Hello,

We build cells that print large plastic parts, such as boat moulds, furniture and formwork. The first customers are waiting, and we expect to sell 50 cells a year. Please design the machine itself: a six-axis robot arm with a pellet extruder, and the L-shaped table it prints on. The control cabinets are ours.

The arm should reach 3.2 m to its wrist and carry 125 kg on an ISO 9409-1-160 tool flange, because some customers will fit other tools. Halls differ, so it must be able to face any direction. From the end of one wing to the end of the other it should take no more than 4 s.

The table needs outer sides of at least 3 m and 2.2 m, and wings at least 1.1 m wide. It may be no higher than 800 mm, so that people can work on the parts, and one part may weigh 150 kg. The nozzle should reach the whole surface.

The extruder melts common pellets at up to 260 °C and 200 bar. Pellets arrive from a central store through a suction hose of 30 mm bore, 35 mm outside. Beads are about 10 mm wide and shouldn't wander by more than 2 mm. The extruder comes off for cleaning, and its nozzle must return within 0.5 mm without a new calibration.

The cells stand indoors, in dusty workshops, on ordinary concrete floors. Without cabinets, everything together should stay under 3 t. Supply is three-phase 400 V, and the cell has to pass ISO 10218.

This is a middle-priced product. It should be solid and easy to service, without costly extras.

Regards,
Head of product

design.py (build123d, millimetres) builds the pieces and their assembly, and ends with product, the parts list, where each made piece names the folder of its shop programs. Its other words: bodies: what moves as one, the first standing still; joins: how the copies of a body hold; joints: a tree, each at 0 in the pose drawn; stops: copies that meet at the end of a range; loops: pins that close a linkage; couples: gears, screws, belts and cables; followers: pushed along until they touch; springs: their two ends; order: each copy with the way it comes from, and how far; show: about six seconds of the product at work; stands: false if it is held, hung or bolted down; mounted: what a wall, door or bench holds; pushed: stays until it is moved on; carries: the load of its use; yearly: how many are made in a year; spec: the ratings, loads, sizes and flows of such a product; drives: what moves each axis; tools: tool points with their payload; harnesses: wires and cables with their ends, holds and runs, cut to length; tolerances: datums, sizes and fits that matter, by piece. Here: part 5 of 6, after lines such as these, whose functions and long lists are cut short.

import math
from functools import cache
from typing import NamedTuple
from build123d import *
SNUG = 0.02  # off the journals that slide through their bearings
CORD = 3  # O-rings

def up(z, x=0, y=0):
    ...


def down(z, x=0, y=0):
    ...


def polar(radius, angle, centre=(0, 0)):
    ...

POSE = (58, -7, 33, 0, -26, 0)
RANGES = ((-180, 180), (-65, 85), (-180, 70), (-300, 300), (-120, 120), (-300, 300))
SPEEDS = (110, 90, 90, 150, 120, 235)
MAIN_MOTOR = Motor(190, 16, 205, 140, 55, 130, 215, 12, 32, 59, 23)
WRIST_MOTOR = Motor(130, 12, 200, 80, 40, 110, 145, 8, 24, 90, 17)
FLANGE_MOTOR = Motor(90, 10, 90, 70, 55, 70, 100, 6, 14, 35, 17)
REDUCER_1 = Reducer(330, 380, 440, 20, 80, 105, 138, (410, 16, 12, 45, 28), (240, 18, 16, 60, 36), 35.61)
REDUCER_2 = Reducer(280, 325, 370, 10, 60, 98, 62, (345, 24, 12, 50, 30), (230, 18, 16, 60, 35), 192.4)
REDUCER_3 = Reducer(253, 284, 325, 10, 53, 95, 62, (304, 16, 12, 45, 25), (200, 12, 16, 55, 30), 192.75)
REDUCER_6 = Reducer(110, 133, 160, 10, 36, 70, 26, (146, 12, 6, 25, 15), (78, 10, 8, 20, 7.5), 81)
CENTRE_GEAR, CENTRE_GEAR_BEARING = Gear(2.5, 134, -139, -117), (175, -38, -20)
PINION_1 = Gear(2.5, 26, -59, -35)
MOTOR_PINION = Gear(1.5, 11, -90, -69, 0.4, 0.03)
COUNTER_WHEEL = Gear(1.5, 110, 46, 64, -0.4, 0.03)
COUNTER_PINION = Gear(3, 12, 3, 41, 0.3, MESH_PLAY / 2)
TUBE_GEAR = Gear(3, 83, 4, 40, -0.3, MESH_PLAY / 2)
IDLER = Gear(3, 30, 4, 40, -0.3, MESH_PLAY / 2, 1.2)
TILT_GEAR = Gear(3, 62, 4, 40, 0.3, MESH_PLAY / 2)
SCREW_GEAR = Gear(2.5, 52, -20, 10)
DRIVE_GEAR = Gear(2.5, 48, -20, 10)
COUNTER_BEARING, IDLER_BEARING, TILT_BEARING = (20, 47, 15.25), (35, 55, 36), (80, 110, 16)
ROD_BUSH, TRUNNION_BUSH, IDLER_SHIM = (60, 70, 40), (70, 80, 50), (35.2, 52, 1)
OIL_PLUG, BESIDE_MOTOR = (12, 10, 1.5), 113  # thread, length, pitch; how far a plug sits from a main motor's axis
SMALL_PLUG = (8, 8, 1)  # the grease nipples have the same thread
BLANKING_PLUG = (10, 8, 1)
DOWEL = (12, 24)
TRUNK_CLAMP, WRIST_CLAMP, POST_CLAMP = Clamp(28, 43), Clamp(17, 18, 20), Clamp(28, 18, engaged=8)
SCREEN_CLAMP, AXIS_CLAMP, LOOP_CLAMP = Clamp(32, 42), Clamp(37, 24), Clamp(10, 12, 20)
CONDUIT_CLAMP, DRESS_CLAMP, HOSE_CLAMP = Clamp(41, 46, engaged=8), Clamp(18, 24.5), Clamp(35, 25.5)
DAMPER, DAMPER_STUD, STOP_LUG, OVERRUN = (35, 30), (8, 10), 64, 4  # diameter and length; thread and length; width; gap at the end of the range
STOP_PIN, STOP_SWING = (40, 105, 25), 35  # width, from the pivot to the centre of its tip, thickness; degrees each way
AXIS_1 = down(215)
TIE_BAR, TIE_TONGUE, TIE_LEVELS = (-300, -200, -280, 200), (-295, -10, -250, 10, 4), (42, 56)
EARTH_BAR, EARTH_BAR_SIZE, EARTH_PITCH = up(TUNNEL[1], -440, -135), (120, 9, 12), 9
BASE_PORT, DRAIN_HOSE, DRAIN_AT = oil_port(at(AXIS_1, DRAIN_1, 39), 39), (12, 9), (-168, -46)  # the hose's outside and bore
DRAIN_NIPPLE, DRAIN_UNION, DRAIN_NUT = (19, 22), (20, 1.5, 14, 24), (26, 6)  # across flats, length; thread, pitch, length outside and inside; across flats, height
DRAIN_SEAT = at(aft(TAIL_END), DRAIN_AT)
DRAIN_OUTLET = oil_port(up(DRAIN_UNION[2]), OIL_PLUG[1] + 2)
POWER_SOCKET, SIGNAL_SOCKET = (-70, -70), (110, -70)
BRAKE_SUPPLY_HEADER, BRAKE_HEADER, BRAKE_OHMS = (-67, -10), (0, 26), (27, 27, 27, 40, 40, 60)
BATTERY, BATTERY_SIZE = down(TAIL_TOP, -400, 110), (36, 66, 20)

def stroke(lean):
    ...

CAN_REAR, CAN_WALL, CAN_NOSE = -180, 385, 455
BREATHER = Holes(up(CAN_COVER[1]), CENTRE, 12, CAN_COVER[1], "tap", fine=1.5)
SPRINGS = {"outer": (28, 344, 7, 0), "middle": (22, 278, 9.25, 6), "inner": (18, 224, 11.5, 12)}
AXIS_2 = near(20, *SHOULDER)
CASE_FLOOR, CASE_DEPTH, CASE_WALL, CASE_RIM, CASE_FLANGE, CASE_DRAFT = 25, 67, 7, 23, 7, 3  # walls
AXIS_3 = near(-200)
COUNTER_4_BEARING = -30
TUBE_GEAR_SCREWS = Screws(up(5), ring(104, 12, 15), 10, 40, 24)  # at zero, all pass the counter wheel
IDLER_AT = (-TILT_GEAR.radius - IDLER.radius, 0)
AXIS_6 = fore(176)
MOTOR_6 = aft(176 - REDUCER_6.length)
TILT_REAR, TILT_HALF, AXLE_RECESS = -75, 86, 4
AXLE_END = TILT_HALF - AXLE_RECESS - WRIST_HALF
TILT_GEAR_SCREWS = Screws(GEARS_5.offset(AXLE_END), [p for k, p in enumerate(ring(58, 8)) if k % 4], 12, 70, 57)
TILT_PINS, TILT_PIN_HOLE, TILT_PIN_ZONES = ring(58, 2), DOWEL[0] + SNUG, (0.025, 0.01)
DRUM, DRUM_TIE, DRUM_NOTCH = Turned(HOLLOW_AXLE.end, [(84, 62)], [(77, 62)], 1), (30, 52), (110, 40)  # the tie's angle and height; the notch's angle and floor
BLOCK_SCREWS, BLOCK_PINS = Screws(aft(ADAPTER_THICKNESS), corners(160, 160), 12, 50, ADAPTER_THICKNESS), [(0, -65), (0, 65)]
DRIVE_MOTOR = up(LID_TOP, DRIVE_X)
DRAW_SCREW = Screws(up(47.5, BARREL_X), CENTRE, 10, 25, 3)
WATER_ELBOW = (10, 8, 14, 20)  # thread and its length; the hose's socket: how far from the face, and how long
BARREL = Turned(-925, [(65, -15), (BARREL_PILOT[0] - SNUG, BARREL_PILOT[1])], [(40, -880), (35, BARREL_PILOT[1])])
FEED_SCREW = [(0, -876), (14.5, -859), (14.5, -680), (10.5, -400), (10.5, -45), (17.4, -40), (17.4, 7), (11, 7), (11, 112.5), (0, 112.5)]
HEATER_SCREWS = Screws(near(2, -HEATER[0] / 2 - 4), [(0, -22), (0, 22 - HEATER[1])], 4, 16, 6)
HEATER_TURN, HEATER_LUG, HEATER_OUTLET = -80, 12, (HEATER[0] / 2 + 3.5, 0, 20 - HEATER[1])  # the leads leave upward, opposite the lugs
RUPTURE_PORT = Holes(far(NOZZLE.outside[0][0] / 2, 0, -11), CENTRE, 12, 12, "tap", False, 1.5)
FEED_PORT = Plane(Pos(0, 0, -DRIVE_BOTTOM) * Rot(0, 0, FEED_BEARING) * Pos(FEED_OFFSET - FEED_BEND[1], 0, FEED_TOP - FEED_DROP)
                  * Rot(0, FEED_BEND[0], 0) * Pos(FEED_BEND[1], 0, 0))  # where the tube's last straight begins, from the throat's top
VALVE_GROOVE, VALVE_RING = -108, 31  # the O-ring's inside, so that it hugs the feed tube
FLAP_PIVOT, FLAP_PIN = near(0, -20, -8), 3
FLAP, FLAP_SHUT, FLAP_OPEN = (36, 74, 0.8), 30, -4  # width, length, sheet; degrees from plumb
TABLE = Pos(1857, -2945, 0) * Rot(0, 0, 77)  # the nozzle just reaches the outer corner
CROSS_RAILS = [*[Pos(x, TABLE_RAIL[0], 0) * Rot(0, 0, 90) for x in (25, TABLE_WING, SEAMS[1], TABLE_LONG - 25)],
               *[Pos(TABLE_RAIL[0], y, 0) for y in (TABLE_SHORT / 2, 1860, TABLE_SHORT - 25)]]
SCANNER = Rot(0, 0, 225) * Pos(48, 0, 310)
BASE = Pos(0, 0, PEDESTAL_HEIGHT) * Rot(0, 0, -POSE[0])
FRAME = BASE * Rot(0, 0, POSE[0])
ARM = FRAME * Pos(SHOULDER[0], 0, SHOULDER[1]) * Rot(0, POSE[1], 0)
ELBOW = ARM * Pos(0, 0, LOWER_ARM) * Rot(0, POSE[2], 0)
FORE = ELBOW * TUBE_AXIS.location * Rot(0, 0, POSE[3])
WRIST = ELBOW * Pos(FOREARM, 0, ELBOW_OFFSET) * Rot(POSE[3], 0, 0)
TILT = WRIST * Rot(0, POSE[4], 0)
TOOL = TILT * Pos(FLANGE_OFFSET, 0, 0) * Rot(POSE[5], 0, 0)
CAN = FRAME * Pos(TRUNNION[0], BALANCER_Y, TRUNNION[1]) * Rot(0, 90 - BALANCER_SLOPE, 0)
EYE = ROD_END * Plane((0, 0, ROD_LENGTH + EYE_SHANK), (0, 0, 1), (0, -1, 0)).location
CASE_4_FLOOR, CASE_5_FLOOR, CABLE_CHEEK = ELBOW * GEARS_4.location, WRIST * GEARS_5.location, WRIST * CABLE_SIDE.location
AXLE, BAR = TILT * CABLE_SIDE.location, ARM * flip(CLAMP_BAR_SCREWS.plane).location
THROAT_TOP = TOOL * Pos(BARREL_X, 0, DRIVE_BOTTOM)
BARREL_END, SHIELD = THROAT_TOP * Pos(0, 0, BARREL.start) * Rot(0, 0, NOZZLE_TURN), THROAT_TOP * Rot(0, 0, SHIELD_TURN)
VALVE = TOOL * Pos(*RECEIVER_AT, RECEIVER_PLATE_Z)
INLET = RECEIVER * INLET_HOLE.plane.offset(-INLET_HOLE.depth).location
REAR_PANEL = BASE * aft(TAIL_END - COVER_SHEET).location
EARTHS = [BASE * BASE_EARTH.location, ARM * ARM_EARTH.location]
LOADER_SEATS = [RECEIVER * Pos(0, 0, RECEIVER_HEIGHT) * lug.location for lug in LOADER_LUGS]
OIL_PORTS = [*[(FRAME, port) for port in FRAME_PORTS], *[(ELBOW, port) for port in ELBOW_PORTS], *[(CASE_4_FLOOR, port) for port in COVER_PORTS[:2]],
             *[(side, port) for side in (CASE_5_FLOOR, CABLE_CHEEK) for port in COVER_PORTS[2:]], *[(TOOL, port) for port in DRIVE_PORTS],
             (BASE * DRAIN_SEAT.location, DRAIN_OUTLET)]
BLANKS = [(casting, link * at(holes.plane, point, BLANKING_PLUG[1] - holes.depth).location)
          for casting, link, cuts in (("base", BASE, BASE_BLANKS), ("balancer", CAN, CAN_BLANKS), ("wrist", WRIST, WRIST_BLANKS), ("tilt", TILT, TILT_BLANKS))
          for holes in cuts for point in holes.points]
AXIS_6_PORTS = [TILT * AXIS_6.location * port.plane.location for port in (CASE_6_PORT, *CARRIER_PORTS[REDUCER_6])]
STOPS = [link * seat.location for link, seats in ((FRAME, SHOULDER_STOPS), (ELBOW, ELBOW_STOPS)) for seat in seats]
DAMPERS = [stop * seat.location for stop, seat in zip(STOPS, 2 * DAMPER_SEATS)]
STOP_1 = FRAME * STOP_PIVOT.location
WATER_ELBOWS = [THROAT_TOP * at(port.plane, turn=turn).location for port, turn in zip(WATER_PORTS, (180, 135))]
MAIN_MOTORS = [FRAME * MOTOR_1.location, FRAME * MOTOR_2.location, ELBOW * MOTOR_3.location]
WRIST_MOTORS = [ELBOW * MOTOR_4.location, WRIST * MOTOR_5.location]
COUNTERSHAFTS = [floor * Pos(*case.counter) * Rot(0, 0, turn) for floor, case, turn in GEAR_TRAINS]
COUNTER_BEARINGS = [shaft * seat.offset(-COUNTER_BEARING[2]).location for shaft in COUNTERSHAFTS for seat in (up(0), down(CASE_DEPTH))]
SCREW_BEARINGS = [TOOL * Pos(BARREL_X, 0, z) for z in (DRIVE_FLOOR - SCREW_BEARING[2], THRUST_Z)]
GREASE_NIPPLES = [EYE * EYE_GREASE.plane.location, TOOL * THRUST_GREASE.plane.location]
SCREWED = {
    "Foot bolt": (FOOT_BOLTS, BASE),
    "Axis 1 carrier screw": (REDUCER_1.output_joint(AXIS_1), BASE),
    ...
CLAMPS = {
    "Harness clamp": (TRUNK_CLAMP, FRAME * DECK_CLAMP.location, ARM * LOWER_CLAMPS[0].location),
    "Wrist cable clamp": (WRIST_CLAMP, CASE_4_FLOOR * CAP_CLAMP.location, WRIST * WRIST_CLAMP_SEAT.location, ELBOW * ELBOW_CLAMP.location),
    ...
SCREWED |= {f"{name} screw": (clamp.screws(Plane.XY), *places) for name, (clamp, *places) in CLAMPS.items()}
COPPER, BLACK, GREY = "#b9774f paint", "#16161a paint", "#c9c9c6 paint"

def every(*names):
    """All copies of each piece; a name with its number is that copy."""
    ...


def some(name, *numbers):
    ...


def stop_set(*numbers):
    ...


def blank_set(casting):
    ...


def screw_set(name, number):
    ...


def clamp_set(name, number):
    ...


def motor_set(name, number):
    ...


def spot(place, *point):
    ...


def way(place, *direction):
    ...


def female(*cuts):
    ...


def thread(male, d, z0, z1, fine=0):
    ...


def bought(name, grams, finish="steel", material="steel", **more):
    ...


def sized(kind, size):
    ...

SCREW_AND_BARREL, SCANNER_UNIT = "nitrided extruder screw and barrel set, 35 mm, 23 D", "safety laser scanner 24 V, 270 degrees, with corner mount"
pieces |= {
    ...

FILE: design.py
    "Rod bush": bought(sized("self-lubricating bronze bush with graphite plugs", ROD_BUSH), 280, "bronze", "bronze"),
    "Trunnion bush": bought(sized("self-lubricating bronze bush with graphite plugs", TRUNNION_BUSH), 410, "bronze", "bronze"),
    "Damper": bought("polyurethane buffer 35 x 30 on a steel plate with an M8 stud", 55, COPPER, "polyurethane", threads=thread(True, DAMPER_STUD[0], 0, -DAMPER_STUD[1])),
    "Grease nipple": bought("grease nipple DIN 71412 A M8x1", 4, "zinc steel", threads=thread(True, SMALL_PLUG[0], 0, -5.5, SMALL_PLUG[2])),
    "Earth bar": bought("brass earth bar, 9 screw terminals to 10 mm2", 95, "brass", "brass"),
    "Power socket": bought("modular heavy-duty bulkhead socket size 24 B, 500 V, 9 poles 40 A, 20 poles 16 A and leading earth", 480, "grey paint", "aluminium"),
    "Signal socket": bought("M23 flange socket, 12 poles", 60, "nickel"),
    "Battery": bought("lithium backup battery pack 7.2 V 2.6 Ah with fuse, lead and lugs", 60, "blue plastic", "ABS"),
    "Barrel": bought(SCREW_AND_BARREL, 17000, threads=thread(False, 40, BARREL.start, BARREL.inside[0][1])),
    "Feed screw": bought(SCREW_AND_BARREL, 4500, threads=female(DRAW_SCREW.tapped(up(FEED_SCREW[-1][1])))),
    "Band heater": bought("mica band heater 65 x 108, 230 V 900 W, with type J thermocouple and thermal fuse", 420, "stainless steel", "stainless steel",
                          threads=female(HEATER_SCREWS.tapped(through=HEATER_LUG))),
    "Barrel lagging": bought("aluminised glass-fibre lagging tape 50 x 3, to 550 C, 15 m", 900, "#96969b paint", "glass-fibre fabric"),
    "Junction box": bought("terminal box with two tiers of ceramic mains terminals, type J terminals and cable glands", 330, "#8f8a72 paint", "aluminium"),
    **{f"Discharge {part}": bought("flap discharge valve for 32 mm tube, with weld end and sintered vent", grams, "stainless steel", "stainless steel")
       for part, grams in (("valve", 430), ("flap", 15))},
    "Feed tube O-ring": {"bought": f"ORING {VALVE_RING}x{CORD}", "material": "rubber NBR"},
    "Water elbow": bought("push-in swivel elbow M10x1 for 6 mm hose, with sealing ring", 18, "nickel", "brass", threads=thread(True, WATER_ELBOW[0], 0, -WATER_ELBOW[1], 1)),

    "Rupture plug": bought("extruder rupture plug 350 bar, M12x1.5, with cone seat, hexagon and swivel discharge elbow", 35, "stainless steel", "stainless steel",
                           threads=thread(True, RUPTURE_PORT.d, 0, 1 - RUPTURE_PORT.depth, RUPTURE_PORT.pitch)),
    "Water plug": bought("brass taper plug DIN 906 M8x1, sealant coated", 2, "brass", "brass", threads=thread(True, SMALL_PLUG[0], 0, -SMALL_PLUG[1], SMALL_PLUG[2])),
    "Blanking plug": bought("taper plug DIN 906 M10x1, sealant coated", 4, COPPER, threads=thread(True, BLANKING_PLUG[0], 0, -BLANKING_PLUG[1], BLANKING_PLUG[2])),
    "Breather": bought("screw-in breather M12x1.5 with filter membrane", 3, "black plastic", "PA6", threads=thread(True, BREATHER.d, 0, -BREATHER.depth, BREATHER.pitch)),
    "Axis 6 plug": bought("taper plug DIN 906 M8x1, sealant coated", 2, "blackened steel", threads=thread(True, SMALL_PLUG[0], 0, -SMALL_PLUG[1], SMALL_PLUG[2])),
    "Oil plug": bought("magnetic taper plug DIN 906 M12x1.5, sealant coated", 7, "blackened steel", threads=thread(True, OIL_PLUG[0], 0, -OIL_PLUG[1], OIL_PLUG[2])),
    "Drain nipple": bought("straight compression fitting M12x1.5 for 12 mm hose, with sealing ring", 35, "nickel", "brass",
                           threads=thread(True, OIL_PLUG[0], 0, -OIL_PLUG[1], OIL_PLUG[2])),
    "Drain union": bought("bulkhead compression fitting M20x1.5 for 12 mm hose, with an M12x1.5 port", 70, "nickel", "brass",
                          threads=thread(True, DRAIN_UNION[0], DRAIN_UNION[2], 0, DRAIN_UNION[1]) + female(DRAIN_OUTLET)),
    "Drain nut": bought("lock nut M20x1.5", 13, "nickel", "brass", threads=thread(False, DRAIN_UNION[0], 0, DRAIN_NUT[1], DRAIN_UNION[1])),
    "Hose cuff": bought("swivel hose cuff for 32 mm tube, PU, with band clip", 45, "#d9c9a8 plastic", "polyurethane"),
    "Loader head": bought("vacuum loader head 230 V 800 W with filter, gasket, level switch and thermal cut-out", 3200, "stainless steel", "stainless steel"),
    "Printed part": bought("the part being printed", 850, "#a9cbe8 plastic", "PETG", prop=True),
    "Scanner": bought(SCANNER_UNIT, 1000, "#f2c21b plastic", "aluminium"),
    "Scanner window": bought(SCANNER_UNIT, 150, "black plastic", "PC"),
    "Scanner guard": bought(SCANNER_UNIT, 50, "#f2c21b plastic", "PC"),
}

bodies = {
    "ground": ["Base-1"],
    "frame": every("Frame", *some("Oil plug", 1, 2, 3), "Stop holder", "Stop axle", "Stop holder screw",
                   "Axis 1 reducer case", "Axis 1 O-ring", "Axis 1 case screw", "Deck seal", "Cable bracket", "Cable bracket screw", "Shoulder cover",
                   "Shoulder cover screw", "Guard rail", "Rail screw", *motor_set("Main", 1), *motor_set("Main", 2), "Axis 2 reducer case", "Axis 2 O-ring",
                   "Axis 2 case screw", *stop_set(1, 2), "Shoulder damper screw", "Pivot bracket", "Trunnion bush", "Pivot bracket screw",
                   *clamp_set("Harness clamp", 1), *clamp_set("Axis clamp", 1)),
    "stop pin": ["Stop pin-1"],
    "centre gear": ["Axis 1 centre gear-1"],
    "rotor 1": ["Main motor rotor-1", "Axis 1 pinion-1"],
    "rotor 2": ["Main motor rotor-2", "Axis 2 input gear-1"],
    "lower arm": every("Lower arm", "Axis 2 reducer carrier", "Axis 2 hub screw", "Axis 3 reducer carrier", "Axis 3 hub screw", "Eye shaft", "Eye shaft screw",
                       "Eye spacer", "Eye bearing inner", *clamp_set("Harness clamp", 2), *clamp_set("Post clamp", 2), *clamp_set("Row clamp", 1),
                       "Clamp bar", "Clamp bar screw", "Pack clamp", "Pack clamp screw", "Earth screw-2", "Earth washer-2"),
    "balancer": every("Balancer housing", "Balancer cover", "Balancer cover screw", "Rod guide", "Guide screw", "Rod bush", "Outer spring", "Middle spring", "Inner spring",
                      "Breather", *blank_set("balancer")),
    "balancer rod": every("Balancer rod", "Piston", "Piston screw", "Rod eye", "Eye bearing outer", "Eye seal", "Grease nipple-1"),
    "elbow": every("Elbow housing", *some("Oil plug", 4, 5, 6, 7), "Counter shim-1",
                   "Axis 3 reducer case", "Axis 3 O-ring", "Axis 3 case screw", *motor_set("Main", 3), *motor_set("Wrist", 1), *stop_set(3, 4),
                   "Elbow damper screw", "Cable post", "Post screw", "Elbow cover", "Elbow cover screw", "Cable cap", "Cable cap screw", "Sleeve seal", "Tube seal",
                   "Cover pin-1", "Cover pin-2", "Counter bearing outer-1", "Counter bearing outer-2", "Front bearing outer", "Rear bearing outer",
                   *clamp_set("Wrist cable clamp", 3), *clamp_set("Wrist cable clamp", 1), "Dress clamp", "Dress clamp screw", "Hose clamp", "Hose clamp screw",
                   *clamp_set("Post clamp", 1)),
    "rotor 3": ["Main motor rotor-3", "Axis 3 input gear-1"],
    "countershaft 4": ["Countershaft-1", "Counter wheel-1", "Key-1", "Counter bearing inner-1", "Counter bearing inner-2"],
    "rotor 4": ["Wrist motor rotor-1"],
    "forearm": every("Forearm tube", *some("Oil plug", 8, 9, 10, 11), "Counter shim-2", "Tube shim", "Arm pin", "Wrist washer",
                     "Tube gear", "Tube gear screw", "Front bearing inner", "Rear bearing inner", "Arm extender", "Extender screw", "Wrist housing",
                     "Wrist screw", "Wrist cover", "Wrist cover screw", *motor_set("Wrist", 2), "Cover pin-3", "Cover pin-4", "Counter bearing outer-3",
                     "Counter bearing outer-4", "Idler pin", "Idler screw", "Idler shim", "Idler circlip", "Idler bearing inner", "Tilt bearing outer", "Tilt seal",
                     *blank_set("wrist"), *clamp_set("Wrist cable clamp", 2), *clamp_set("Loop clamp", 1), *clamp_set("Bundle clamp", 1)),
    "idler": ["Idler-1", "Idler bearing outer-1"],
    "countershaft 5": ["Countershaft-2", "Counter wheel-2", "Key-2", "Counter bearing inner-3", "Counter bearing inner-4"],
    "rotor 5": ["Wrist motor rotor-2"],
    "tilt housing": every("Tilt housing", "Tilt gear", "Tilt gear screw", "Hollow axle", "Hollow axle screw", "Tilt bearing inner", "Tilt cover", "Tilt cover screw",
                          *motor_set("Axis 6", 1), "Axis 6 reducer case", "Axis 6 O-ring", "Axis 6 case screw", "Tilt pin", "Tilt shim", "Axis 6 plug-1",
                          *blank_set("tilt"), "Cable drum", "Drum screw", "Outrigger", *clamp_set("Bundle clamp", 2)),
    "rotor 6": ["Axis 6 motor rotor-1", "Axis 6 input gear-1"],
    "extruder": every("Tool disc", "Axis 6 reducer carrier", "Tool disc screw", "Tool pin", "Tool adapter", "Adapter screw", "Extruder bracket", "Extruder bracket screw",
                      "Drive case", "Drive case screw", "Drive lid", "Lid screw", "Cover pin-5", "Cover pin-6", "Thrust bearing outer", "Extruder motor stator",
                      "Extruder motor resolver", "Extruder motor screw", "Feed throat", "Throat screw", "Barrel", "Nozzle", "Band heater", "Junction box", "Feed tube",
                      "Receiver post", "Receiver plate", "Receiver screw", "Receiver cone", "Receiver body", "Receiver inlet", "Hose cuff", "Loader head", "Loader screw", "Heater screw",
                      *clamp_set("Conduit clamp", 1), "Thrust shim", "Bearing cap", "Barrel set screw", "Rivet nut", "Axis 6 plug-2", "Adapter pin", "Screw seal",
                      *some("Oil plug", 12, 13), "Throat O-ring", "Water elbow", "Water plug", "Heat shield", "Junction box screw", "Barrel lagging", "Rupture plug",
                      "Screw bearing outer", "Thrust seal", "Grease nipple-2", "Extruder motor O-ring", "Discharge valve", "Feed tube O-ring"),
    "flap": ["Discharge flap-1"],
    "feed screw": every("Feed screw", "Screw gear", "Screw bearing inner", "Thrust bearing inner", "Draw washer", "Draw screw"),
    "screw drive": ["Extruder motor rotor-1", "Drive gear-1"],
}

PRESSED = [
    ("Eye shaft-1", "Lower arm-1"), ("Bearing cap-1", "Drive lid-1"), *[(pin, "Tilt gear-1") for pin in every("Tilt pin")],
    ("Cable tube-1", "Base-1"), ("Deck seal-1", "Frame-1"), ("Axis 1 pinion-1", "Main motor rotor-1"), ("Drive gear-1", "Extruder motor rotor-1"),
    ("Axis 2 input gear-1", "Main motor rotor-2"), ("Axis 3 input gear-1", "Main motor rotor-3"), ("Axis 6 input gear-1", "Axis 6 motor rotor-1"),
    ("Eye bearing outer-1", "Rod eye-1"), ("Eye bearing inner-1", "Eye shaft-1"), ("Sleeve seal-1", "Elbow cover-1"), ("Tube seal-1", "Elbow housing-1"),
    ("Idler pin-1", "Wrist housing-1"), ("Idler bearing inner-1", "Idler pin-1"), ("Idler bearing outer-1", "Idler-1"), ("Tool pin-1", "Tool disc-1"),
    ("Stop axle-1", "Stop holder-1"), ("Screw seal-1", "Drive case-1"), ("Thrust seal-1", "Drive lid-1"),
    *[(f"{name} bearing {part}-1", seat) for name, housing in (("Screw", "Drive case-1"), ("Thrust", "Drive lid-1"))
      for part, seat in (("inner", "Screw gear-1"), ("outer", housing))],
    *[(f"{end} bearing {part}-1", seat) for end in ("Front", "Rear") for part, seat in (("inner", "Forearm tube-1"), ("outer", "Elbow housing-1"))],
    *[(copy, seat) for name, seat in (("Foot pin", "Pedestal top-1"), ("Standoff", "Base cover-1"), ("Rod bush", "Rod guide-1"), ("Eye seal", "Rod eye-1"),
                                      ("Tilt bearing outer", "Wrist housing-1"), ("Tilt seal", "Wrist housing-1"),
                                      ("Adapter pin", "Extruder bracket-1"), ("Arm pin", "Arm extender-1"))
      for copy in every(name)],
    *[(f"{name}-{k + 1}", seat) for name, seats in (
        ("Trunnion bush", every("Pivot bracket")), ("Counter wheel", ["Countershaft-1", "Countershaft-2"]),
        ("Counter bearing inner", ["Countershaft-1"] * 2 + ["Countershaft-2"] * 2),
        ("Counter bearing outer", ["Elbow housing-1", "Elbow cover-1", "Wrist housing-1", "Wrist cover-1"]),
        ("Stop block pin", some("Stop block", 1, 2, 3, 4)),
        ("Cover pin", ["Elbow housing-1"] * 2 + ["Wrist housing-1"] * 2 + ["Drive case-1"] * 2)) for k, seat in enumerate(seats)],
]
LEG_RAILS = ["Long rail-1"] * 3 + ["Long rail-2"] * 3 + ["Long rail-1", "Wing rail-1", "Wing rail-1", "Wing rail-2"]
WELDED = [  # MAG on the pedestal and the table, TIG on the receiver
    ("Pedestal column-1", "Floor plate-1"), ("Pedestal column-1", "Pedestal top-1"),
    ("Receiver cone-1", "Receiver plate-1"), ("Receiver body-1", "Receiver cone-1"), ("Receiver inlet-1", "Receiver body-1"),
    ("Discharge valve-1", "Receiver cone-1"),
    *[(f"Cross rail-{k}", rail) for k in range(1, len(CROSS_RAILS) + 1) for rail in every("Long rail" if k < 5 else "Wing rail")],
    *[(rail, "Long rail-2") for rail in every("Wing rail")], *zip(every("Table leg"), LEG_RAILS), *zip(every("Foot plate"), every("Table leg")),
    *zip(every("Panel tab"), ["Long rail-1"] * 3 + ["Cross rail-1", "Wing rail-1"]),
]
SEALED = [("Elbow cover-1", "Elbow housing-1"), ("Wrist cover-1", "Wrist housing-1"), ("Tube gear-1", "Forearm tube-1"),
          ("Tilt gear-1", "Tilt housing-1"), ("Drive lid-1", "Drive case-1"), ("Axis 1 reducer carrier-1", "Base-1"),
          ("Wrist cover-2", "Wrist housing-1"), ("Tilt cover-1", "Tilt housing-1")]
# screws into iron and steel are class 12.9, those that hold aluminium 8.8; they and the rod's thread are set with thread locker, which isn't listed
joins = [*[[*pair, "press"] for pair in PRESSED], *[[*pair, "weld"] for pair in WELDED], *[[*pair, "glue"] for pair in SEALED],
         *[[nut, "Receiver body-1", "crimp"] for nut in every("Rivet nut")], *[[cap, "Base cover-1", "snap"] for cap in every("Button cap")],
         *[[copy, "Barrel-1", "clamp"] for copy in every("Band heater")], ["Hose cuff-1", "Receiver inlet-1", "clamp"], ["Barrel lagging-1", "Band heater-1", "tie"],
         *[["Table top-1", rail, "glue"] for rail in every("Long rail", "Wing rail")],
         ["Idler circlip-1", "Idler pin-1", "snap"], ["Printed part-1", "Table top-1", "rests"]]


def tilt_pin_holes(face, side, d, zone):
    """They are measured from the face between gear and housing, and from the pilot round it; side: 1 for the recess, -1 for the spigot."""
    return {"datums": [spot(face.location, 0, DOWEL[0], 0), spot(face.location, 0, (TILT_BEARING[0] + side * SNUG) / 2, side * AXLE_RECESS / 2)],
            "features": [{"at": spot(face.location, *p, -DOWEL[1] / 4), "d": d, "position": zone} for p in TILT_PINS]}


tolerances = {"Tilt housing": tilt_pin_holes(TILT_GEAR_SCREWS.plane, 1, TILT_PIN_HOLE, TILT_PIN_ZONES[0]),
              "Tilt gear": tilt_pin_holes(down(AXLE_END), -1, DOWEL[0], TILT_PIN_ZONES[1])}


def hinge(name, on, moves, place, direction=(0, 0, 1), axis=0):
    limits = {"range": [end - POSE[axis - 1] for end in RANGES[axis - 1]]} if axis else {}
    return {"name": name, "type": "hinge", "on": on, "moves": moves, "at": spot(place), "axis": way(place, *direction), **limits}


X, Y, Z, BACK, NEAR, DOWN = (1, 0, 0), (0, 1, 0), (0, 0, 1), (-1, 0, 0), (0, -1, 0), (0, 0, -1)
joints = [
    hinge("axis 1", "ground", "frame", FRAME * Pos(0, 0, 270), Z, 1),
    hinge("axis 2", "frame", "lower arm", ARM * Pos(0, 70, 0), Y, 2),
    hinge("axis 3", "lower arm", "elbow", ELBOW * Pos(0, -150, 0), Y, 3),
    hinge("axis 4", "elbow", "forearm", FORE, Z, 4),
    hinge("axis 5", "forearm", "tilt housing", TILT, Y, 5),
    hinge("axis 6", "tilt housing", "extruder", TILT * Pos(140, 0, 0), X, 6),
    hinge("extruder screw", "extruder", "feed screw", SCREW_BEARINGS[0]),
    hinge("centre gear", "frame", "centre gear", FRAME * Pos(0, 0, 270)),
    hinge("motor 1", "frame", "rotor 1", MAIN_MOTORS[0]),
    hinge("motor 2", "frame", "rotor 2", MAIN_MOTORS[1]),
    hinge("motor 3", "elbow", "rotor 3", MAIN_MOTORS[2]),
    hinge("countershaft 4", "elbow", "countershaft 4", COUNTERSHAFTS[0], DOWN),
    hinge("motor 4", "elbow", "rotor 4", WRIST_MOTORS[0]),
    hinge("idler", "forearm", "idler", CASE_5_FLOOR * Pos(*IDLER_AT, 19), DOWN),
    hinge("countershaft 5", "forearm", "countershaft 5", COUNTERSHAFTS[1], DOWN),
    hinge("motor 5", "forearm", "rotor 5", WRIST_MOTORS[1]),
    hinge("motor 6", "tilt housing", "rotor 6", TILT * MOTOR_6.location, DOWN),
    hinge("extruder motor", "extruder", "screw drive", TOOL * DRIVE_MOTOR.location),
    hinge("stop pin", "frame", "stop pin", STOP_1) | {"range": [-STOP_SWING, STOP_SWING]},
    hinge("discharge flap", "extruder", "flap", VALVE * FLAP_PIVOT.location) | {"range": [FLAP_OPEN, FLAP_SHUT], "holds_by": "load"},
    hinge("balancer swing", "frame", "balancer", CAN, Y),
    {"name": "balancer stroke", "type": "slide", "on": "balancer", "moves": "balancer rod", "at": spot(CAN, 0, 0, CAN_NOSE), "axis": way(CAN),
     "range": [-stroke(POSE[1]), stroke(RANGES[1][1]) - stroke(POSE[1])]},
]


def geared(follows, drive, follower, driver, *between):
    return {"follows": follows, "drive": drive, "ratio": -driver.teeth / follower.teeth, "between": list(between)}


def reduced(follows, axis, ratio, gear):
    return {"follows": follows, "drive": f"axis {axis}", "ratio": ratio, "between": [f"Axis {axis} {gear}-1", f"Axis {axis} reducer carrier-1"], "unit": True}


couples = [
    reduced("centre gear", 1, REDUCER_1.ratio, "centre gear"), reduced("motor 2", 2, REDUCER_2.ratio, "input gear"),
    reduced("motor 3", 3, -REDUCER_3.ratio, "input gear"), reduced("motor 6", 6, REDUCER_6.ratio, "input gear"),
    geared("motor 1", "centre gear", PINION_1, CENTRE_GEAR, "Axis 1 pinion-1", "Axis 1 centre gear-1"),
    geared("countershaft 4", "axis 4", COUNTER_PINION, TUBE_GEAR, "Countershaft-1", "Tube gear-1"),
    geared("motor 4", "countershaft 4", MOTOR_PINION, COUNTER_WHEEL, "Wrist motor rotor-1", "Counter wheel-1"),
    geared("idler", "axis 5", IDLER, TILT_GEAR, "Idler-1", "Tilt gear-1"),
    geared("countershaft 5", "idler", COUNTER_PINION, IDLER, "Countershaft-2", "Idler-1"),
    geared("motor 5", "countershaft 5", MOTOR_PINION, COUNTER_WHEEL, "Wrist motor rotor-2", "Counter wheel-2"),
    geared("extruder motor", "extruder screw", DRIVE_GEAR, SCREW_GEAR, "Drive gear-1", "Screw gear-1"),
]

# N m at the joint: motor torque x ratio x efficiency (0.85 cycloidal, 0.95 spur), or the reducer's rating where that is less
drives = [{"joint": joint, "by": [f"{motor} motor stator-{k}", f"{motor} motor rotor-{k}"], "rated": rated, "peak": peak, "speed": speed, "brake": motor != "Extruder"}
          for (joint, motor, k, rated, peak), speed in zip((
              ("axis 1", "Main", 1, 3136, 7840), ("axis 2", "Main", 2, 4410, 11025), ("axis 3", "Main", 3, 4900, 11470), ("axis 4", "Wrist", 1, 985, 2100),
              ("axis 5", "Wrist", 2, 730, 1550), ("axis 6", "Axis 6", 1, 344, 826), ("extruder screw", "Extruder", 1, 120, 240)), (*SPEEDS, 600))]


# ---------------------------------------------------------------- order of assembly

def put(names, place, direction, travel):
    return {"put": names if names[0].startswith("@") else every(*names), "from": way(place, *direction), "travel": travel}


def screw(name, number=1):
    joint, *places = SCREWED[name]
    return put(screw_set(name, number), places[number - 1] * joint.plane.location, Z, joint.length + 10)


def screw_round_arm(name, washers=None):
    """Screws that stand round the forearm or the wrist, or their washers, come from the side, two at a time."""
    joint, place = SCREWED[name]
    face, copies = place * joint.plane.location, every(washers or name)
    return [{"put": copies[k:k + 2], "path": [way(face, 0, 0, joint.length + 10), way(face, *(Vector(joint.points[k]) + joint.points[k + 1]))]}
            for k in range(0, len(copies), 2)]


def built(name, steps, place, direction, travel):
    return [{"group": name, "steps": steps}, put([f"@{name}"], place, direction, travel)]


def first(*names):
    return {"put": every(*names)}


def bearing(name, number=1):
    return [f"{name} bearing inner-{number}", f"{name} bearing outer-{number}"]


def plug(*numbers):
    """Each gear case is filled with oil and closed; plugs 10 and 11 only blank the dry wrist cover."""
    return [put([f"Oil plug-{k}"], place * port.plane.location, Z, 15) for k, (place, port) in enumerate(OIL_PORTS, 1) if k in numbers]


def blank_off(casting):
    return [put([f"Blanking plug-{k}"], place, Z, 20) for k, (its, place) in enumerate(BLANKS, 1) if its == casting]


def fit_stops(name, *numbers):
    return [step for j, k in enumerate(numbers, 1) for step in (
        *built(f"stop {k}", [first(f"Stop block-{k}"), put([f"Stop block pin-{k}"], STOPS[k - 1], DOWN, 20), put([f"Damper-{k}"], DAMPERS[k - 1], Z, 20)], STOPS[k - 1], Z, 60),
        screw(f"{name} damper screw", j))]


def fit_clamps(name, *numbers):
    return [step for k in numbers for step in (put([f"{name}-{k}"], CLAMPS[name][k], Z, 90), screw(f"{name} screw", k))]


def fit_motor(name, number, place, *more):
    parts = first(*[f"{name} motor {part}-{number}" for part in ("stator", "rotor", "brake", "resolver")])
    return [*built(f"{name} motor {number}", [parts, put([f"{name} motor O-ring-{number}"], place, DOWN, 100), *more], place, Z, 300), screw(f"{name} motor screw", number)]


def fit_reducer(axis, place, *more, gear=(), under_heads=()):
    parts = first(f"Axis {axis} reducer case", f"Axis {axis} reducer carrier", *gear)
    return [*built(f"reducer {axis}", [parts, put([f"Axis {axis} O-ring"], place, DOWN, 100), *more], place, Z, 220 if more else 90),
            *under_heads, screw(f"Axis {axis} case screw")]


def input_gear(axis, place):
    """It comes loose with its reducer, goes on the motor's shaft at the bench, and enters the reducer with the motor."""
    return put([f"Axis {axis} input gear"], place, DOWN, 60)


def counter_ring(part, number):
    """The countershafts' cups are pressed into case and cover, and their cones onto the shafts, each by its own ring."""
    return put([f"Counter bearing {part}-{number}"], COUNTER_BEARINGS[number - 1], Z if part == "outer" else DOWN, 90)


def fit_countershaft(k, *more):
    place = COUNTERSHAFTS[k - 1]
    return built(f"countershaft {k}", [
        first(f"Countershaft-{k}"), put([f"Key-{k}"], place, X, 20), put([f"Counter wheel-{k}"], place, Z, 50),
        counter_ring("inner", 2 * k), *more], place, Z, 110)


def fit_tube_gear():
    """It slides in under the counter wheel, just above the tube's end, and drops onto its spigot."""
    lift, aside = TUBE_GEAR_SCREWS.plane.origin.Z, polar(COUNTER_WHEEL.radius, COUNTER_4_BEARING + 180)
    return {"put": ["Tube gear-1"], "path": [way(CASE_4_FLOOR, *move) for move in ((0, 0, lift), (*aside, 0), (0, 0, CASE_DEPTH))]}


turret = [
    first("Frame"), *fit_reducer(1, FRAME * AXIS_1.location, gear=["Axis 1 centre gear"]),
    *built("base", [first("Base"), *blank_off("base"), put(["Drain nipple"], BASE, DOWN, 20),
                    put(["Cable tube"], BASE, Z, 60), put(["Cable tube O-ring"], BASE, Z, 180)], BASE, DOWN, 220),
    screw("Axis 1 carrier screw"), put(["Deck seal"], FRAME, Z, 40),
    *built("axis 1 stop", [first("Stop holder"), put(["Stop axle"], FRAME, BACK, 50), put(["Stop pin"], FRAME, BACK, 50)], FRAME, X, 40), screw("Stop holder screw")]
# a press holds the piston down while the cover is screwed on, and a ram through the cover lines the eye up with its shaft
balancer = [
    first("Balancer housing"), *blank_off("balancer"),
    *built("guide", [first("Rod guide"), put(["Rod bush-1"], CAN, DOWN, 50), put(["Rod bush-2"], CAN, Z, 50)], CAN, Z, 260), screw("Guide screw"),
    *[put([f"{name.title()} spring"], CAN, DOWN, 600) for name in reversed(SPRINGS)],
    *built("piston and rod", [first("Balancer rod"), put(["Piston"], CAN, DOWN, 50), screw("Piston screw")], CAN, DOWN, 800),
    put(["Balancer cover"], CAN, DOWN, 30), screw("Balancer cover screw"),
    *built("eye", [first("Rod eye"), put(bearing("Eye"), EYE, Z, 50), put(["Grease nipple-1"], GREASE_NIPPLES[0], Z, 15),
                   *[put([f"{name}-{k}"], EYE, side, 30) for name in ("Eye seal", "Eye spacer") for k, side in ((1, Z), (2, DOWN))]], CAN, Z, 60),
    *[step for k, side in ((1, NEAR), (2, Y))
      for step in built(f"pivot {k}", [first(f"Pivot bracket-{k}"), put([f"Trunnion bush-{k}"], FRAME, side, 60)], FRAME, side, 70)]]
upper_arm = [
    first("Elbow housing"), *fit_reducer(3, ELBOW * AXIS_3.location), *fit_motor("Main", 3, MAIN_MOTORS[2], input_gear(3, MAIN_MOTORS[2])),
    *fit_stops("Elbow", 3, 4),
    put(bearing("Front"), FORE, Z, 60), put(["Tube seal"], FORE, Z, 30), put(["Forearm tube"], FORE, Z, 460), put(bearing("Rear"), FORE, DOWN, 60),
    put(["Counter shim-1", "Tube shim"], FORE, DOWN, 30), counter_ring("outer", 1), *fit_countershaft(1, counter_ring("inner", 1)),
    fit_tube_gear(), screw("Tube gear screw"), *fit_motor("Wrist", 1, WRIST_MOTORS[0]),
    put(["Cover pin-1", "Cover pin-2"], FORE, DOWN, 30),
    *built("axis 4 cover", [first("Elbow cover"), put(["Sleeve seal"], FORE, Z, 80), counter_ring("outer", 2)], FORE, DOWN, 100),
    screw("Elbow cover screw"),
    *built("extender", [first("Arm extender"), put(some("Arm pin", 1, 2), FORE, DOWN, 20), put(some("Arm pin", 3, 4), FORE, Z, 20)], FORE, Z, 30),
    *screw_round_arm("Extender screw")]
tilt_unit = [
    first("Tilt housing"), *blank_off("tilt"),
    *fit_reducer(6, TILT * AXIS_6.location, *fit_motor("Axis 6", 1, TILT * MOTOR_6.location, input_gear(6, TILT * MOTOR_6.location)),
                 under_heads=[put(["Outrigger"], TILT, X, 40)]),
    *[put([copy], place, Z, 15) for copy, place in zip(every("Axis 6 plug"), AXIS_6_PORTS)],
    put(["Tilt cover"], TILT, BACK, 20), screw("Tilt cover screw"), put(["Tool disc"], TILT, X, 30), screw("Tool disc screw"), put(["Tool pin"], TILT, X, 30)]
wrist = [
    first("Wrist housing"), *blank_off("wrist"), *built("tilt unit", tilt_unit, WRIST, X, 260),
    *[put(names, WRIST, side, 40) for k, side in ((1, NEAR), (2, Y)) for names in ([f"Tilt seal-{k}"], bearing("Tilt", k))],
    *built("tilt gear", [first("Tilt gear"), put(["Tilt pin"], WRIST, Y, 30)], WRIST, NEAR, 60), screw("Tilt gear screw"),
    put(["Tilt shim"], WRIST, Y, 20), put(["Hollow axle"], WRIST, Y, 50), screw("Hollow axle screw"), put(["Cable drum"], WRIST, Y, 20), screw("Drum screw"),
    put(["Counter shim-2"], WRIST, NEAR, 30), counter_ring("outer", 3),
    put(["Counter bearing inner-3"], WRIST, NEAR, 30),  # the idler overhangs this cone, so it lies in its cup when the shaft is pressed into it
    put(["Idler pin"], WRIST, NEAR, 70), screw("Idler screw"), put(["Idler shim-1"], WRIST, NEAR, 50),
    *built("idler", [first("Idler"), put(bearing("Idler"), WRIST, NEAR, 40)], WRIST, NEAR, 50),
    put(["Idler shim-2"], WRIST, NEAR, 20), put(["Idler circlip"], WRIST, NEAR, 20), *fit_countershaft(2), *fit_motor("Wrist", 2, WRIST_MOTORS[1]),
    put(["Cover pin-3", "Cover pin-4"], WRIST, NEAR, 30), *built("axis 5 cover", [first("Wrist cover-1"), counter_ring("outer", 4)], WRIST, NEAR, 100),
    screw("Wrist cover screw", 1)]
drive_unit = [
    first("Drive lid"), put(bearing("Thrust"), TOOL, DOWN, 50), put(["Thrust seal"], TOOL, DOWN, 20), put(["Grease nipple-2"], GREASE_NIPPLES[1], Z, 15),
    *built("extruder motor", [first("Extruder motor stator", "Extruder motor rotor", "Extruder motor resolver"), put(["Extruder motor O-ring"], TOOL, DOWN, 100)], TOOL, Z, 100),
    screw("Extruder motor screw"), put(["Drive gear"], TOOL, DOWN, 60), put(["Receiver post"], TOOL, Z, 30)]
receiver = [first("Receiver cone"), put(["Receiver plate"], TOOL, DOWN, 20), put(["Discharge valve", "Discharge flap"], TOOL, DOWN, 30),
            put(["Receiver body"], TOOL, Z, 30), put(["Receiver inlet"], INLET, Z, 30), put(["Feed tube O-ring"], TOOL, DOWN, 20),
            *[put([nut], seat, Z, 20) for nut, seat in zip(every("Rivet nut"), LOADER_SEATS)]]
barrel = [
    first("Feed throat"), put(["Throat O-ring-2"], TOOL, DOWN, 50), put(["Throat O-ring-1"], TOOL, DOWN, 20), put(["Barrel"], TOOL, Z, 950),
    put(["Barrel set screw"], TOOL, X, 45), *[put([copy], place, Z, 20) for copy, place in zip(every("Water elbow"), WATER_ELBOWS)],
    put(["Water plug"], TOOL, DOWN, 15), put(["Feed tube"], THROAT_TOP * FEED_PORT.location, Z, 50)]
extruder = [
    first("Drive case"), put(["Extruder bracket"], TOOL, BACK, 20), screw("Drive case screw"), put(["Adapter pin"], TOOL, BACK, 20), put(["Thrust shim"], TOOL, Z, 120),
    *built("screw gear", [first("Screw gear"), put(bearing("Screw"), TOOL, DOWN, 30)], TOOL, Z, 120),
    put(["Screw seal"], TOOL, DOWN, 30), put(["Cover pin-5", "Cover pin-6"], TOOL, Z, 30), *built("drive unit", drive_unit, TOOL, Z, 120), screw("Lid screw"),
    *built("barrel", barrel, TOOL, DOWN, 300), put(["Heat shield"], TOOL, DOWN, 800), screw("Throat screw"),
    put(["Junction box"], SHIELD, NEAR, 20), screw("Junction box screw"),
    *[step for k, copy in enumerate(every("Band heater")) for step in (put([copy], TOOL, DOWN, 650), screw("Heater screw", k + 1))],
    put(["Feed screw"], TOOL, DOWN, 1050), put(["Draw washer"], TOOL, Z, 30), screw("Draw screw"), put(["Bearing cap"], TOOL, Z, 30), put(["Nozzle"], TOOL, DOWN, 30),
    put(["Rupture plug"], BARREL_END, Y, 25), *plug(12, 13),
    *built("receiver", receiver, TOOL, Z, 40), screw("Receiver screw"), put(["Loader head"], TOOL, Z, 90), *[screw("Loader screw", k) for k in (1, 2, 3)],
    put(["Hose cuff"], INLET, Z, 30), *fit_clamps("Conduit clamp", 1)]
electronics = [
    first("Base cover"), put(["Standoff"], BASE, Z, 20), put(["Measuring board", "Brake board", "Battery"], BASE, DOWN, 40),
    screw("Board screw", 1), screw("Board screw", 2), screw("Battery screw"), put(["Button cap"], BASE, Z, 20),
    put(["Button guard"], BASE, Z, 20), screw("Button guard screw")]
connectors = [first("Connector plate"), put(["Power socket", "Signal socket"], BASE, BACK, 30), screw("Power socket screw"), screw("Signal socket screw"),
              put(["Drain union"], BASE, X, 30), put(["Drain nut"], BASE, BACK, 20), *plug(14)]
table_frame = [
    first("Long rail-1"), put([f"Cross rail-{k}" for k in range(1, 5)], TABLE, Y, 30), put(["Long rail-2"], TABLE, Y, 30), put(["Wing rail"], TABLE, Y, 30),
    put(["Cross rail-5", "Cross rail-6", "Cross rail-7"], TABLE, Z, 120), put(["Table leg"], TABLE, DOWN, 30), put(["Foot plate"], TABLE, DOWN, 20),
    put(["Panel tab"], TABLE, DOWN, 20), put(["Levelling foot"], TABLE, DOWN, 60)]
# clamps and earth screws are started here, and tightened once the harness lies in them
order = [
    first("Floor plate"), put(["Pedestal column"], BASE, Z, 30), put(["Pedestal top"], BASE, Z, 30), put(["Foot pin"], BASE, Z, 40),
    *built("turret", turret, BASE, Z, 60), put(["Foot washer"], BASE, Z, 20), screw("Foot bolt"),
    *fit_motor("Main", 1, MAIN_MOTORS[0], put(["Axis 1 pinion"], FRAME, DOWN, 60)),
    *fit_reducer(2, FRAME * AXIS_2.location), *fit_motor("Main", 2, MAIN_MOTORS[1], input_gear(2, MAIN_MOTORS[1])),
    *plug(1, 2, 3), *fit_stops("Shoulder", 1, 2), put(["Shoulder cover"], FRAME, Y, 30), screw("Shoulder cover screw"),
    put(["Cable bracket"], FRAME, Z, 30), screw("Cable bracket screw"), *fit_clamps("Axis clamp", 1), *fit_clamps("Harness clamp", 1),
    put(["Lower arm"], FRAME, NEAR, 100), screw("Axis 2 hub screw"),
    *built("balancer", balancer, FRAME, BACK, 700), screw("Pivot bracket screw", 1), screw("Pivot bracket screw", 2),
    put(["Eye shaft"], FRAME, NEAR, 140), screw("Eye shaft screw"), put(["Breather"], CAN, DOWN, 20),
    *built("upper arm", upper_arm, FRAME, Y, 100), screw("Axis 3 hub screw"), *built("wrist", wrist, WRIST, X, 30),
    *screw_round_arm("Wrist screw", "Wrist washer"), *screw_round_arm("Wrist screw"),
    put(["Cable post"], FRAME, NEAR, 20), screw("Post screw"), put(["Guard rail"], FRAME, NEAR, 30), put(["Rail screw"], FRAME, NEAR, 50),
    *fit_clamps("Harness clamp", 2), *fit_clamps("Wrist cable clamp", 1, 2, 3), *fit_clamps("Pack clamp", 1),
    {"group": "clamp bar", "steps": [first("Clamp bar"), *fit_clamps("Row clamp", 1), *fit_clamps("Post clamp", 2)]},
    {"put": ["@clamp bar"], "path": [way(ARM, *move) for move in ((0, 10, 0), (0, -100, 400), (0, 0, 130), (0, -120, 0))]}, screw("Clamp bar screw"),
    *fit_clamps("Screen clamp", 1), *fit_clamps("Post clamp", 1), *fit_clamps("Loop clamp", 1),
    *fit_clamps("Dress clamp", 1, 2, 3, 4), *fit_clamps("Hose clamp", 1), *fit_clamps("Bundle clamp", 1, 2),
    *[step for k, place in enumerate(EARTHS, 1) for step in (put([f"Earth washer-{k}"], place, Z, 20), screw("Earth screw", k))],
    put(["Earth bar"], BASE, Z, 160), screw("Earth bar screw"),
    *built("connectors", connectors, BASE, BACK, 40), screw("Connector plate screw"), *built("electronics", electronics, BASE, Z, 60), screw("Base cover screw"),
    put(["Wrist cover-2"], WRIST, Y, 100), screw("Wrist cover screw", 2), put(["Cable cap"], FORE, DOWN, 60), screw("Cable cap screw"),
    *plug(*range(4, 12)), put(["Tool adapter"], TOOL, X, 30), screw("Adapter screw"),
    *built("extruder", extruder, TOOL, X, 30),
    *[{"put": some("Extruder bracket screw", k, k + 2), "path": [way(TOOL, -BLOCK_SCREWS.length - 10, 0, 0), way(TOOL, 0, 0, rise)]} for k, rise in ((1, 160), (2, -160))],
    {"put": ["Barrel lagging-1"], "in_place": "wound"},
    *built("table frame", table_frame, TABLE, NEAR, 100), put(["Table top"], TABLE, Z, 20),

    put(["Narrow panel", "Wide panel-1"], TABLE, NEAR, 20), put(["Wide panel-2", "Wide panel-3"], TABLE, BACK, 20),
    screw("Long side screw"), screw("Short side screw"), put(["Scanner", "Scanner window", "Scanner guard"], TABLE * SCANNER, X, 60),
    screw("Scanner screw", 1), screw("Scanner screw", 2), put(["Printed part"], TABLE, BACK, 500),
]

# ---------------------------------------------------------------- wiring
# The controller and the extruder's cabinet stand apart. Their stop buttons and the scanner's two outputs call a stop of category 1: the drives halt
# and hold the arm until the brakes have closed, and then two contactors in series open before the drives.
#   400 V 3~ from six drives, power socket: motors 1 to 3 at 17 A (40 peak) on 40 A contacts and 4 mm2; 4 and 5 at 6 A (13) on 16 A contacts and 1 mm2;
#   6 at 3.5 A (8.4) on 0.75 mm2. Each motor has one screened 1000 V torsion cable with a PUR jacket, for phases, earth and brake. Its screen ends in
#   the plug's gland and in the base's screen clamp. The socket's leading earth goes to the earth bar, and from there to each motor, the base and the lower arm
#   24 V 5 A brake rail, and release and return lines on a contact each, power socket: brake board J1; from its J2 one fused pair to each brake (0.9, 0.6, 0.4 A)
#   24 V 0.2 A and RS-485, signal socket: measuring board J1; its J11 to J16 excite and read the resolvers and the motors' thermistors on twisted pairs,
#   with the screen on pin 9; 7.2 V battery on J2
#   extruder cabinet, floor pack, dress pack: screw motor 400 V 3.5 A and its resolver; five 230 V 3.9 A heat zones on solid-state relays and the loader, 230 V 3.5 A,
#   through a heavy-duty coupling for 400 V to the junction box's terminals; the zones' thermocouples in iron and constantan all the way to the cabinet;
#   cooling water, 1 l/min
#   24 V 0.3 A and two safety outputs: scanner lead
# The cabinets hold a 6 A breaker for each zone and the loader, and a residual-current breaker. Links without an earth screw are earthed through the
# motors that are bolted to them.

def end(on, by, place, point, direction=X, **more):
    return {"on": on, "by": by, "at": spot(place, *point), "out": way(place, *direction), **more}


def breakout(place, point, direction=X, **more):
    return {"at": spot(place, *point), "along": way(place, *direction), **more}


def gripped(name, number=1, bore=0):
    clamp = CLAMPS[name][0]
    return breakout(CLAMPS[name][number], (0, *clamp.bores[bore]), by=f"{name}-{number}")


def led(place, *points):
    return [spot(place, *point) for point in points]


def resolver_nets(axis):
    """Four pairs; the six thermistors lie in one chain."""
    return [f"EXC{axis}P", f"EXC{axis}N", f"PTC{axis}", f"PTC{axis + 1}" if axis < 6 else "GND", *[f"{wave}{axis}{pole}" for wave in ("SIN", "COS") for pole in "PN"]]


def resolver_cable(axis, start, finish):
    colours = ("white", "brown", "green", "yellow", "grey", "pink", "blue", "red", "screen")
    return {"kind": "4x2x0.14 screened robot cable", "from": start, "to": finish,
            "cores": [[net, str(k), str(k), colour, 0.03] for k, (net, colour) in enumerate(zip([*resolver_nets(axis), "GND"], colours), 1)]}


def motor_cores(axis):
    """Net, section, colour and amps of each core of a motor's power cable."""
    *_, mm2, amps = AXIS_MOTORS[axis - 1]
    return [*[(f"{phase}{axis}", mm2, colour, amps) for phase, colour in zip("UVW", ("brown", "black", "grey"))], ("PE", mm2, "green-yellow", 0),
            *[(net, BRAKE_MM2, colour, round(24 / BRAKE_OHMS[axis - 1], 1)) for net, colour in ((f"BRAKE{axis}", "red"), ("RETURN", "blue"))]]


def motor_wires(axis, sources, finish, first_pin=1):
    return [[net, source, f"{finish}.{k}", f"{mm2} mm2 flex 600 V {colour}", amps]
            for k, (source, (net, mm2, colour, amps)) in enumerate(zip(sources, motor_cores(axis)), first_pin)]


def motor_cable(axis):
    _, motor, _, section, _ = AXIS_MOTORS[axis - 1]
    pins = {} if motor is FLANGE_MOTOR else SERVO_PINS
    return {"kind": f"4x{section}+2x{BRAKE_MM2} screened robot cable", "d": MOTOR_CABLES[section], "from": "jackets", "to": f"motor {axis}",
            "cores": [[net, str(6 * axis - 6 + k), str(pins.get(k, k)), f"{colour} {mm2} mm2", amps] for k, (net, mm2, colour, amps) in enumerate(motor_cores(axis), 1)]}


def wrist_plug(part, direction, mate):
    """The axis 6 motor's own leads come through the hollow axle, and plug in under the dry wrist cover."""
    by, point = {"motor": ("Mini-Fit 2x3", (-122, 74, 14)), "resolver": ("Micro-Fit 2x5", (-122, 74, 32))}[part]
    return {"by": by, "at": spot(CABLE_CHEEK, *point), "out": way(CABLE_CHEEK, *direction), "row": way(CABLE_CHEEK, *Y), "body": "forearm", "mates": mate}


# M17 and M23 power plugs, 5 + PE: the pin of each core (U, V, W, earth, brake, return); contact 3 leads, and is bonded to the shell
SERVO_PINS = dict(enumerate((1, 2, 6, 3, 4, 5), 1))
MOTOR_CABLES, BRAKE_MM2 = {4: 13, 1: 9, 0.75: 8}, 0.5  # diameter by the phases' section
AXIS_MOTORS = [  # copy, kind, place, mm2, amps
    *[(f"Main motor stator-{k + 1}", MAIN_MOTOR, place, 4, 17) for k, place in enumerate(MAIN_MOTORS)],
    *[(f"Wrist motor stator-{k + 1}", WRIST_MOTOR, place, 1, 6) for k, place in enumerate(WRIST_MOTORS)],
    ("Axis 6 motor stator-1", FLANGE_MOTOR, TILT * MOTOR_6.location, 0.75, 3.5)]
arm_ends = {
    "power": end("Connector plate-1", "heavy-duty", REAR_PANEL, (*POWER_SOCKET, -14), DOWN, drawn="Power socket-1", amps=40, mm2=6),
    "earth bar": end("Earth bar-1", "ferrule", BASE * EARTH_BAR.location, (0, EARTH_BAR_SIZE[1] / 2, EARTH_BAR_SIZE[2] / 2), Y, row=way(BASE, *X), pitch=EARTH_PITCH),
    "jackets": breakout(CLAMPS["Screen clamp"][1], (-35, 0, SCREEN_CLAMP.height), by="strip"),
    "brake supply": {"board": "Brake board-1", "ref": "J1"}, "brakes": {"board": "Brake board-1", "ref": "J2"}}
arm_wires = [[net, f"power.{19 + k}", f"brake supply.{k + 1}", f"1 mm2 flex {colour}", 4.3]
             for k, (net, colour) in enumerate((("+24V_BRAKE", "red"), ("RETURN", "violet"), ("RELEASE", "orange"), ("0V_BRAKE", "blue")))]
arm_ends |= {name: end(f"Earth screw-{k + 1}", "ring M6", EARTHS[k], (0, 0, 0), out, row=way(EARTHS[k])) for k, (name, out) in enumerate((("base earth", X), ("arm earth", Y)))}
arm_wires += [["PE", f"earth bar.{k}", pin, "4 mm2 flex 600 V green-yellow"] for k, pin in enumerate(("power.PE", "base earth.1", "arm earth.1"), 1)]
for axis, (copy, motor, place, *_) in enumerate(AXIS_MOTORS, 1):
    arm_ends |= {f"{part} {axis}": wrist_plug(part, BACK, f"Axis 6 leads.{part} plug") if motor is FLANGE_MOTOR else end(copy, by, place, socket)
                 for part, by, socket in zip(("motor", "resolver"), (f"M{motor.power_socket} 6", "M12 12"), motor.sockets)}
    arm_ends[f"input {axis}"] = {"board": "Measuring board-1", "ref": f"J1{axis}", "keyed": "numbered sleeves and stepped lengths"}
    sources = [*[f"power.{3 * axis - k}" for k in (2, 1, 0)], f"earth bar.{axis + 3}", f"brakes.{axis}", f"brakes.{axis + 6}"]
    arm_wires += motor_wires(axis, sources, "jackets", 6 * axis - 5)
arm_cables = [cable for axis in range(1, 7) for cable in (motor_cable(axis), resolver_cable(axis, f"input {axis}", f"resolver {axis}"))]


def sleeved(*via):
    return {"via": list(via), "cover": "braid"}


def to_motors(fork, lengths, **cover):
    """Each axis' two leads from a fork: power and resolver."""
    return [{"via": [fork, length, f"{part} {axis}"], **cover} for axis, pair in lengths.items() for part, length in zip(("motor", "resolver"), pair)]


TRUNK_LEVEL = TIE_LEVELS[1] + AXIS_CLAMP.bore / 2
arm_harness = {
    "name": "Arm", "after": "Base cover-1", "ends": arm_ends, "wires": arm_wires, "cables": arm_cables,
    "holds": {
        "brake fork": breakout(BASE, (-600, -55, 62)), "earth fork": breakout(BASE, (-530, -15, 66)), "screens": gripped("Screen clamp"),
        "input fork": breakout(BASE, (-440, 100, 50)), "base fork": breakout(BASE, (-295, 0, TRUNK_LEVEL)),
        "base tie": breakout(BASE, (-265, 0, TRUNK_LEVEL), tie="Base-1"), "axis": gripped("Axis clamp"),
        "deck fork": breakout(FRAME, (0, 0, 448), Z), "motor fork": breakout(FRAME, (70, 460, 520), Y),
        "deck": gripped("Harness clamp", 1), "lower hub": gripped("Harness clamp", 2), "bar": gripped("Post clamp", 2),
        "post": gripped("Post clamp"), "elbow": gripped("Wrist cable clamp", 3),
        "elbow fork": breakout(ELBOW, (280, 150, 50)), "cap": gripped("Wrist cable clamp", 1), "cheek": gripped("Wrist cable clamp", 2),
        "cheek fork": breakout(CLAMPS["Wrist cable clamp"][2], (22, 0, WRIST_CLAMP.height))},
    "runs": [
        {"via": ["power", 110, "brake fork", 90, "earth fork", 90, "jackets", 35, "screens", 117, "base fork", 30, "base tie"], "cover": "ties"},
        ["earth bar", 160, "earth fork"], ["brake supply", 100, "brake fork"], ["brakes", 125, "brake fork"],
        *[[f"input {axis}", length, "input fork"] for axis, length in enumerate((225, 210, 190, 165, 150, 135), 1)], ["input fork", 195, "base fork"],
        ["base earth", 110, "brake fork"], ["lower hub", 135, "arm earth"],
        # the trunk hangs in a loop in the pedestal and rises along axis 1, whose turn spreads over this whole length
        sleeved("base tie", 1240, *led(BASE, (-185, 0, 30), (-170, 0, -60), (-185, 0, -190), (-95, 0, -280), (0, 0, -190), (0, 0, 250)), "axis", 28, "deck fork"),
        sleeved("deck fork", 570, *led(FRAME, (50, 60, 530), (70, 200, 470), (70, 320, 470)), "motor fork"),
        *to_motors("motor fork", {1: (200, 240), 2: (340, 325)}),
        sleeved("deck fork", 400, *led(FRAME, (-30, -70, 530), (-30, -170, 470)), "deck"),
        sleeved("deck", 630, *led(FRAME, (280, -240, 480), (320, -170, 640)), "lower hub"),
        sleeved("lower hub", 745, *led(ARM, (-10, -30, 340), (50, -100, 560)), "bar"),
        sleeved("bar", 1355, *led(ARM, (70, -260, 1035)), *led(ELBOW, (-10, -290, 150), (180, -280, 280), (390, -275, 280)), "post"),
        sleeved("post", 500, *led(ELBOW, (350, -135, 100), (340, 0, 45), (345, 115, 45)), "elbow fork"),
        *to_motors("elbow fork", {3: (144, 185), 4: (350, 360)}),
        sleeved("elbow fork", 180, "elbow", 640, *led(ELBOW, (-100, 130, 125), (-270, 60, 20), (-335, 5, 30)), "cap"),
        sleeved("cap", 2095, *led(FORE, (0, 0, -300), (0, 0, 400), (0, 0, 1100)), *led(WRIST, (-400, 0, 0), (-364, 50, -10), (-355, 125, -35), (-290, 135, -65)),
                "cheek", 22, "cheek fork"),
        ["cheek fork", 190, *led(CABLE_CHEEK, (-118, 25, 30)), "motor 5"], ["cheek fork", 160, *led(CABLE_CHEEK, (-135, 35, 45)), "resolver 5"],
        *to_motors("cheek fork", {6: (51, 56)})]}
LOOP_RADIUS, LOOP_SPAN = (DRUM.outside[0][0] + LOOP_CLAMP.bore) / 2, 780
axis_6_leads = {
    "name": "Axis 6 leads", "after": "Base cover-1",
    "ends": {**{part: end("Axis 6 motor stator-1", "lead", TILT * MOTOR_6.location, socket) for part, socket in zip(("motor", "resolver"), FLANGE_MOTOR.sockets)},
             **{f"{part} plug": wrist_plug(part, X, f"Arm.{part} 6") for part in ("motor", "resolver")}},
    "holds": {"axle": breakout(AXLE, (-8, -4, -15), Z), "cheek": gripped("Loop clamp"),
              "drum": breakout(AXLE * Rot(0, 0, DRUM_TIE[0]), (LOOP_RADIUS, 0, DRUM_TIE[1]), Y, tie="Cable drum-1"),
              "fork": breakout(CLAMPS["Loop clamp"][1], (-20, 0, LOOP_CLAMP.height))},
    "runs": [["motor", 54, "axle"], ["resolver", 57, "axle"], ["fork", 45, "motor plug"], ["fork", 54, "resolver plug"],
             sleeved("axle", 145, *led(AXLE, (0, -18, 35), (30, -20, 52)), "drum", 850,
                     *led(AXLE, *[(*polar(LOOP_RADIUS + turn / 50, DRUM_TIE[0] + turn), DRUM_TIE[1] - turn / 20) for turn in range(60, LOOP_SPAN + 1, 60)]),
                     "cheek", 20, "fork")],
    "wires": motor_wires(6, [f"motor plug.{k}" for k in range(1, 7)], "motor"), "cables": [resolver_cable(6, "resolver plug", "resolver")]}
drain_hose = {
    "name": "Drain hose", "after": "Connector plate screw-1",
    "ends": {"port": end("Drain nipple-1", "fitting", BASE * BASE_PORT.plane.location, (0, 0, DRAIN_NIPPLE[1]), Z),
             "outlet": end("Drain union-1", "fitting", BASE * DRAIN_SEAT.location, (0, 0, -DRAIN_UNION[3]), DOWN)},
    "holds": {"bar": breakout(BASE, (TIE_BAR[0] + 10, -135, TIE_LEVELS[1] + DRAIN_HOSE[0] / 2 + 1), (1, 0.25, 0.1), tie="Base-1")},
    "runs": [["port", 285, "bar", 420, "outlet"]],
    "cables": [{"kind": "black PU hose", "d": DRAIN_HOSE[0], "from": "port", "to": "outlet"}]}
signal_lead = {
    "name": "Signal lead", "after": "Base cover-1",
    "ends": {"socket": end("Connector plate-1", "M23 12", REAR_PANEL, (*SIGNAL_SOCKET, -10), DOWN, drawn="Signal socket-1"),
             "board": {"board": "Measuring board-1", "ref": "J1"}},
    "runs": [{"via": ["socket", 160, "board"], "cover": "twisted"}],
    "wires": [[net, f"socket.{k + 1}", f"board.{k + 1}", f"AWG24 {colour}", 0.2]
              for k, (net, colour) in enumerate((("+24V", "red"), ("GND", "black"), ("BUS_A", "white"), ("BUS_B", "green")))]}
battery_lead = {
    "name": "Battery lead", "after": "Battery screw-1",
    "ends": {"pack": end("Battery-1", "lead", BASE * BATTERY.location, (-BATTERY_SIZE[0] / 2, 15, 12), BACK), "board": {"board": "Measuring board-1", "ref": "J2"}},
    "runs": [["pack", 95, "board"]],
    "wires": [["VBAT", "pack.1", "board.1", "AWG24 red", 0.05], ["GND", "pack.2", "board.2", "AWG24 black", 0.05]]}

DRESS_CABLE, WATER_HOSE = DRESS_CLAMP.bore, 6  # across the abrasion jackets, which end before the plugs' glands
DRESS_PACK = {  # kind, plug, and each core's net and amps
    "sensors": ("5x2x0.5 screened robot cable, type J thermocouple extension", "M23 12", [(f"TC{zone}{pole}", 0.001) for zone in range(1, 6) for pole in "PN"]),
    "heat": ("14x1.5 robot cable", "heavy-duty", [*[(f"{load}_{pole}", 3.9) for load in (*[f"ZONE{k}" for k in range(1, 6)], "LOADER") for pole in "LN"], ("PE", 0)]),
    "screw": ("4x1.5 screened robot cable", "M23 6", [("U7", 3.5), ("V7", 3.5), ("W7", 3.5), ("PE", 0)]),
    "feedback": ("6x0.25 screened robot cable", "M23 9", [(f"{wave}7{pole}", 0.03) for wave in ("EXC", "SIN", "COS") for pole in "PN"])}
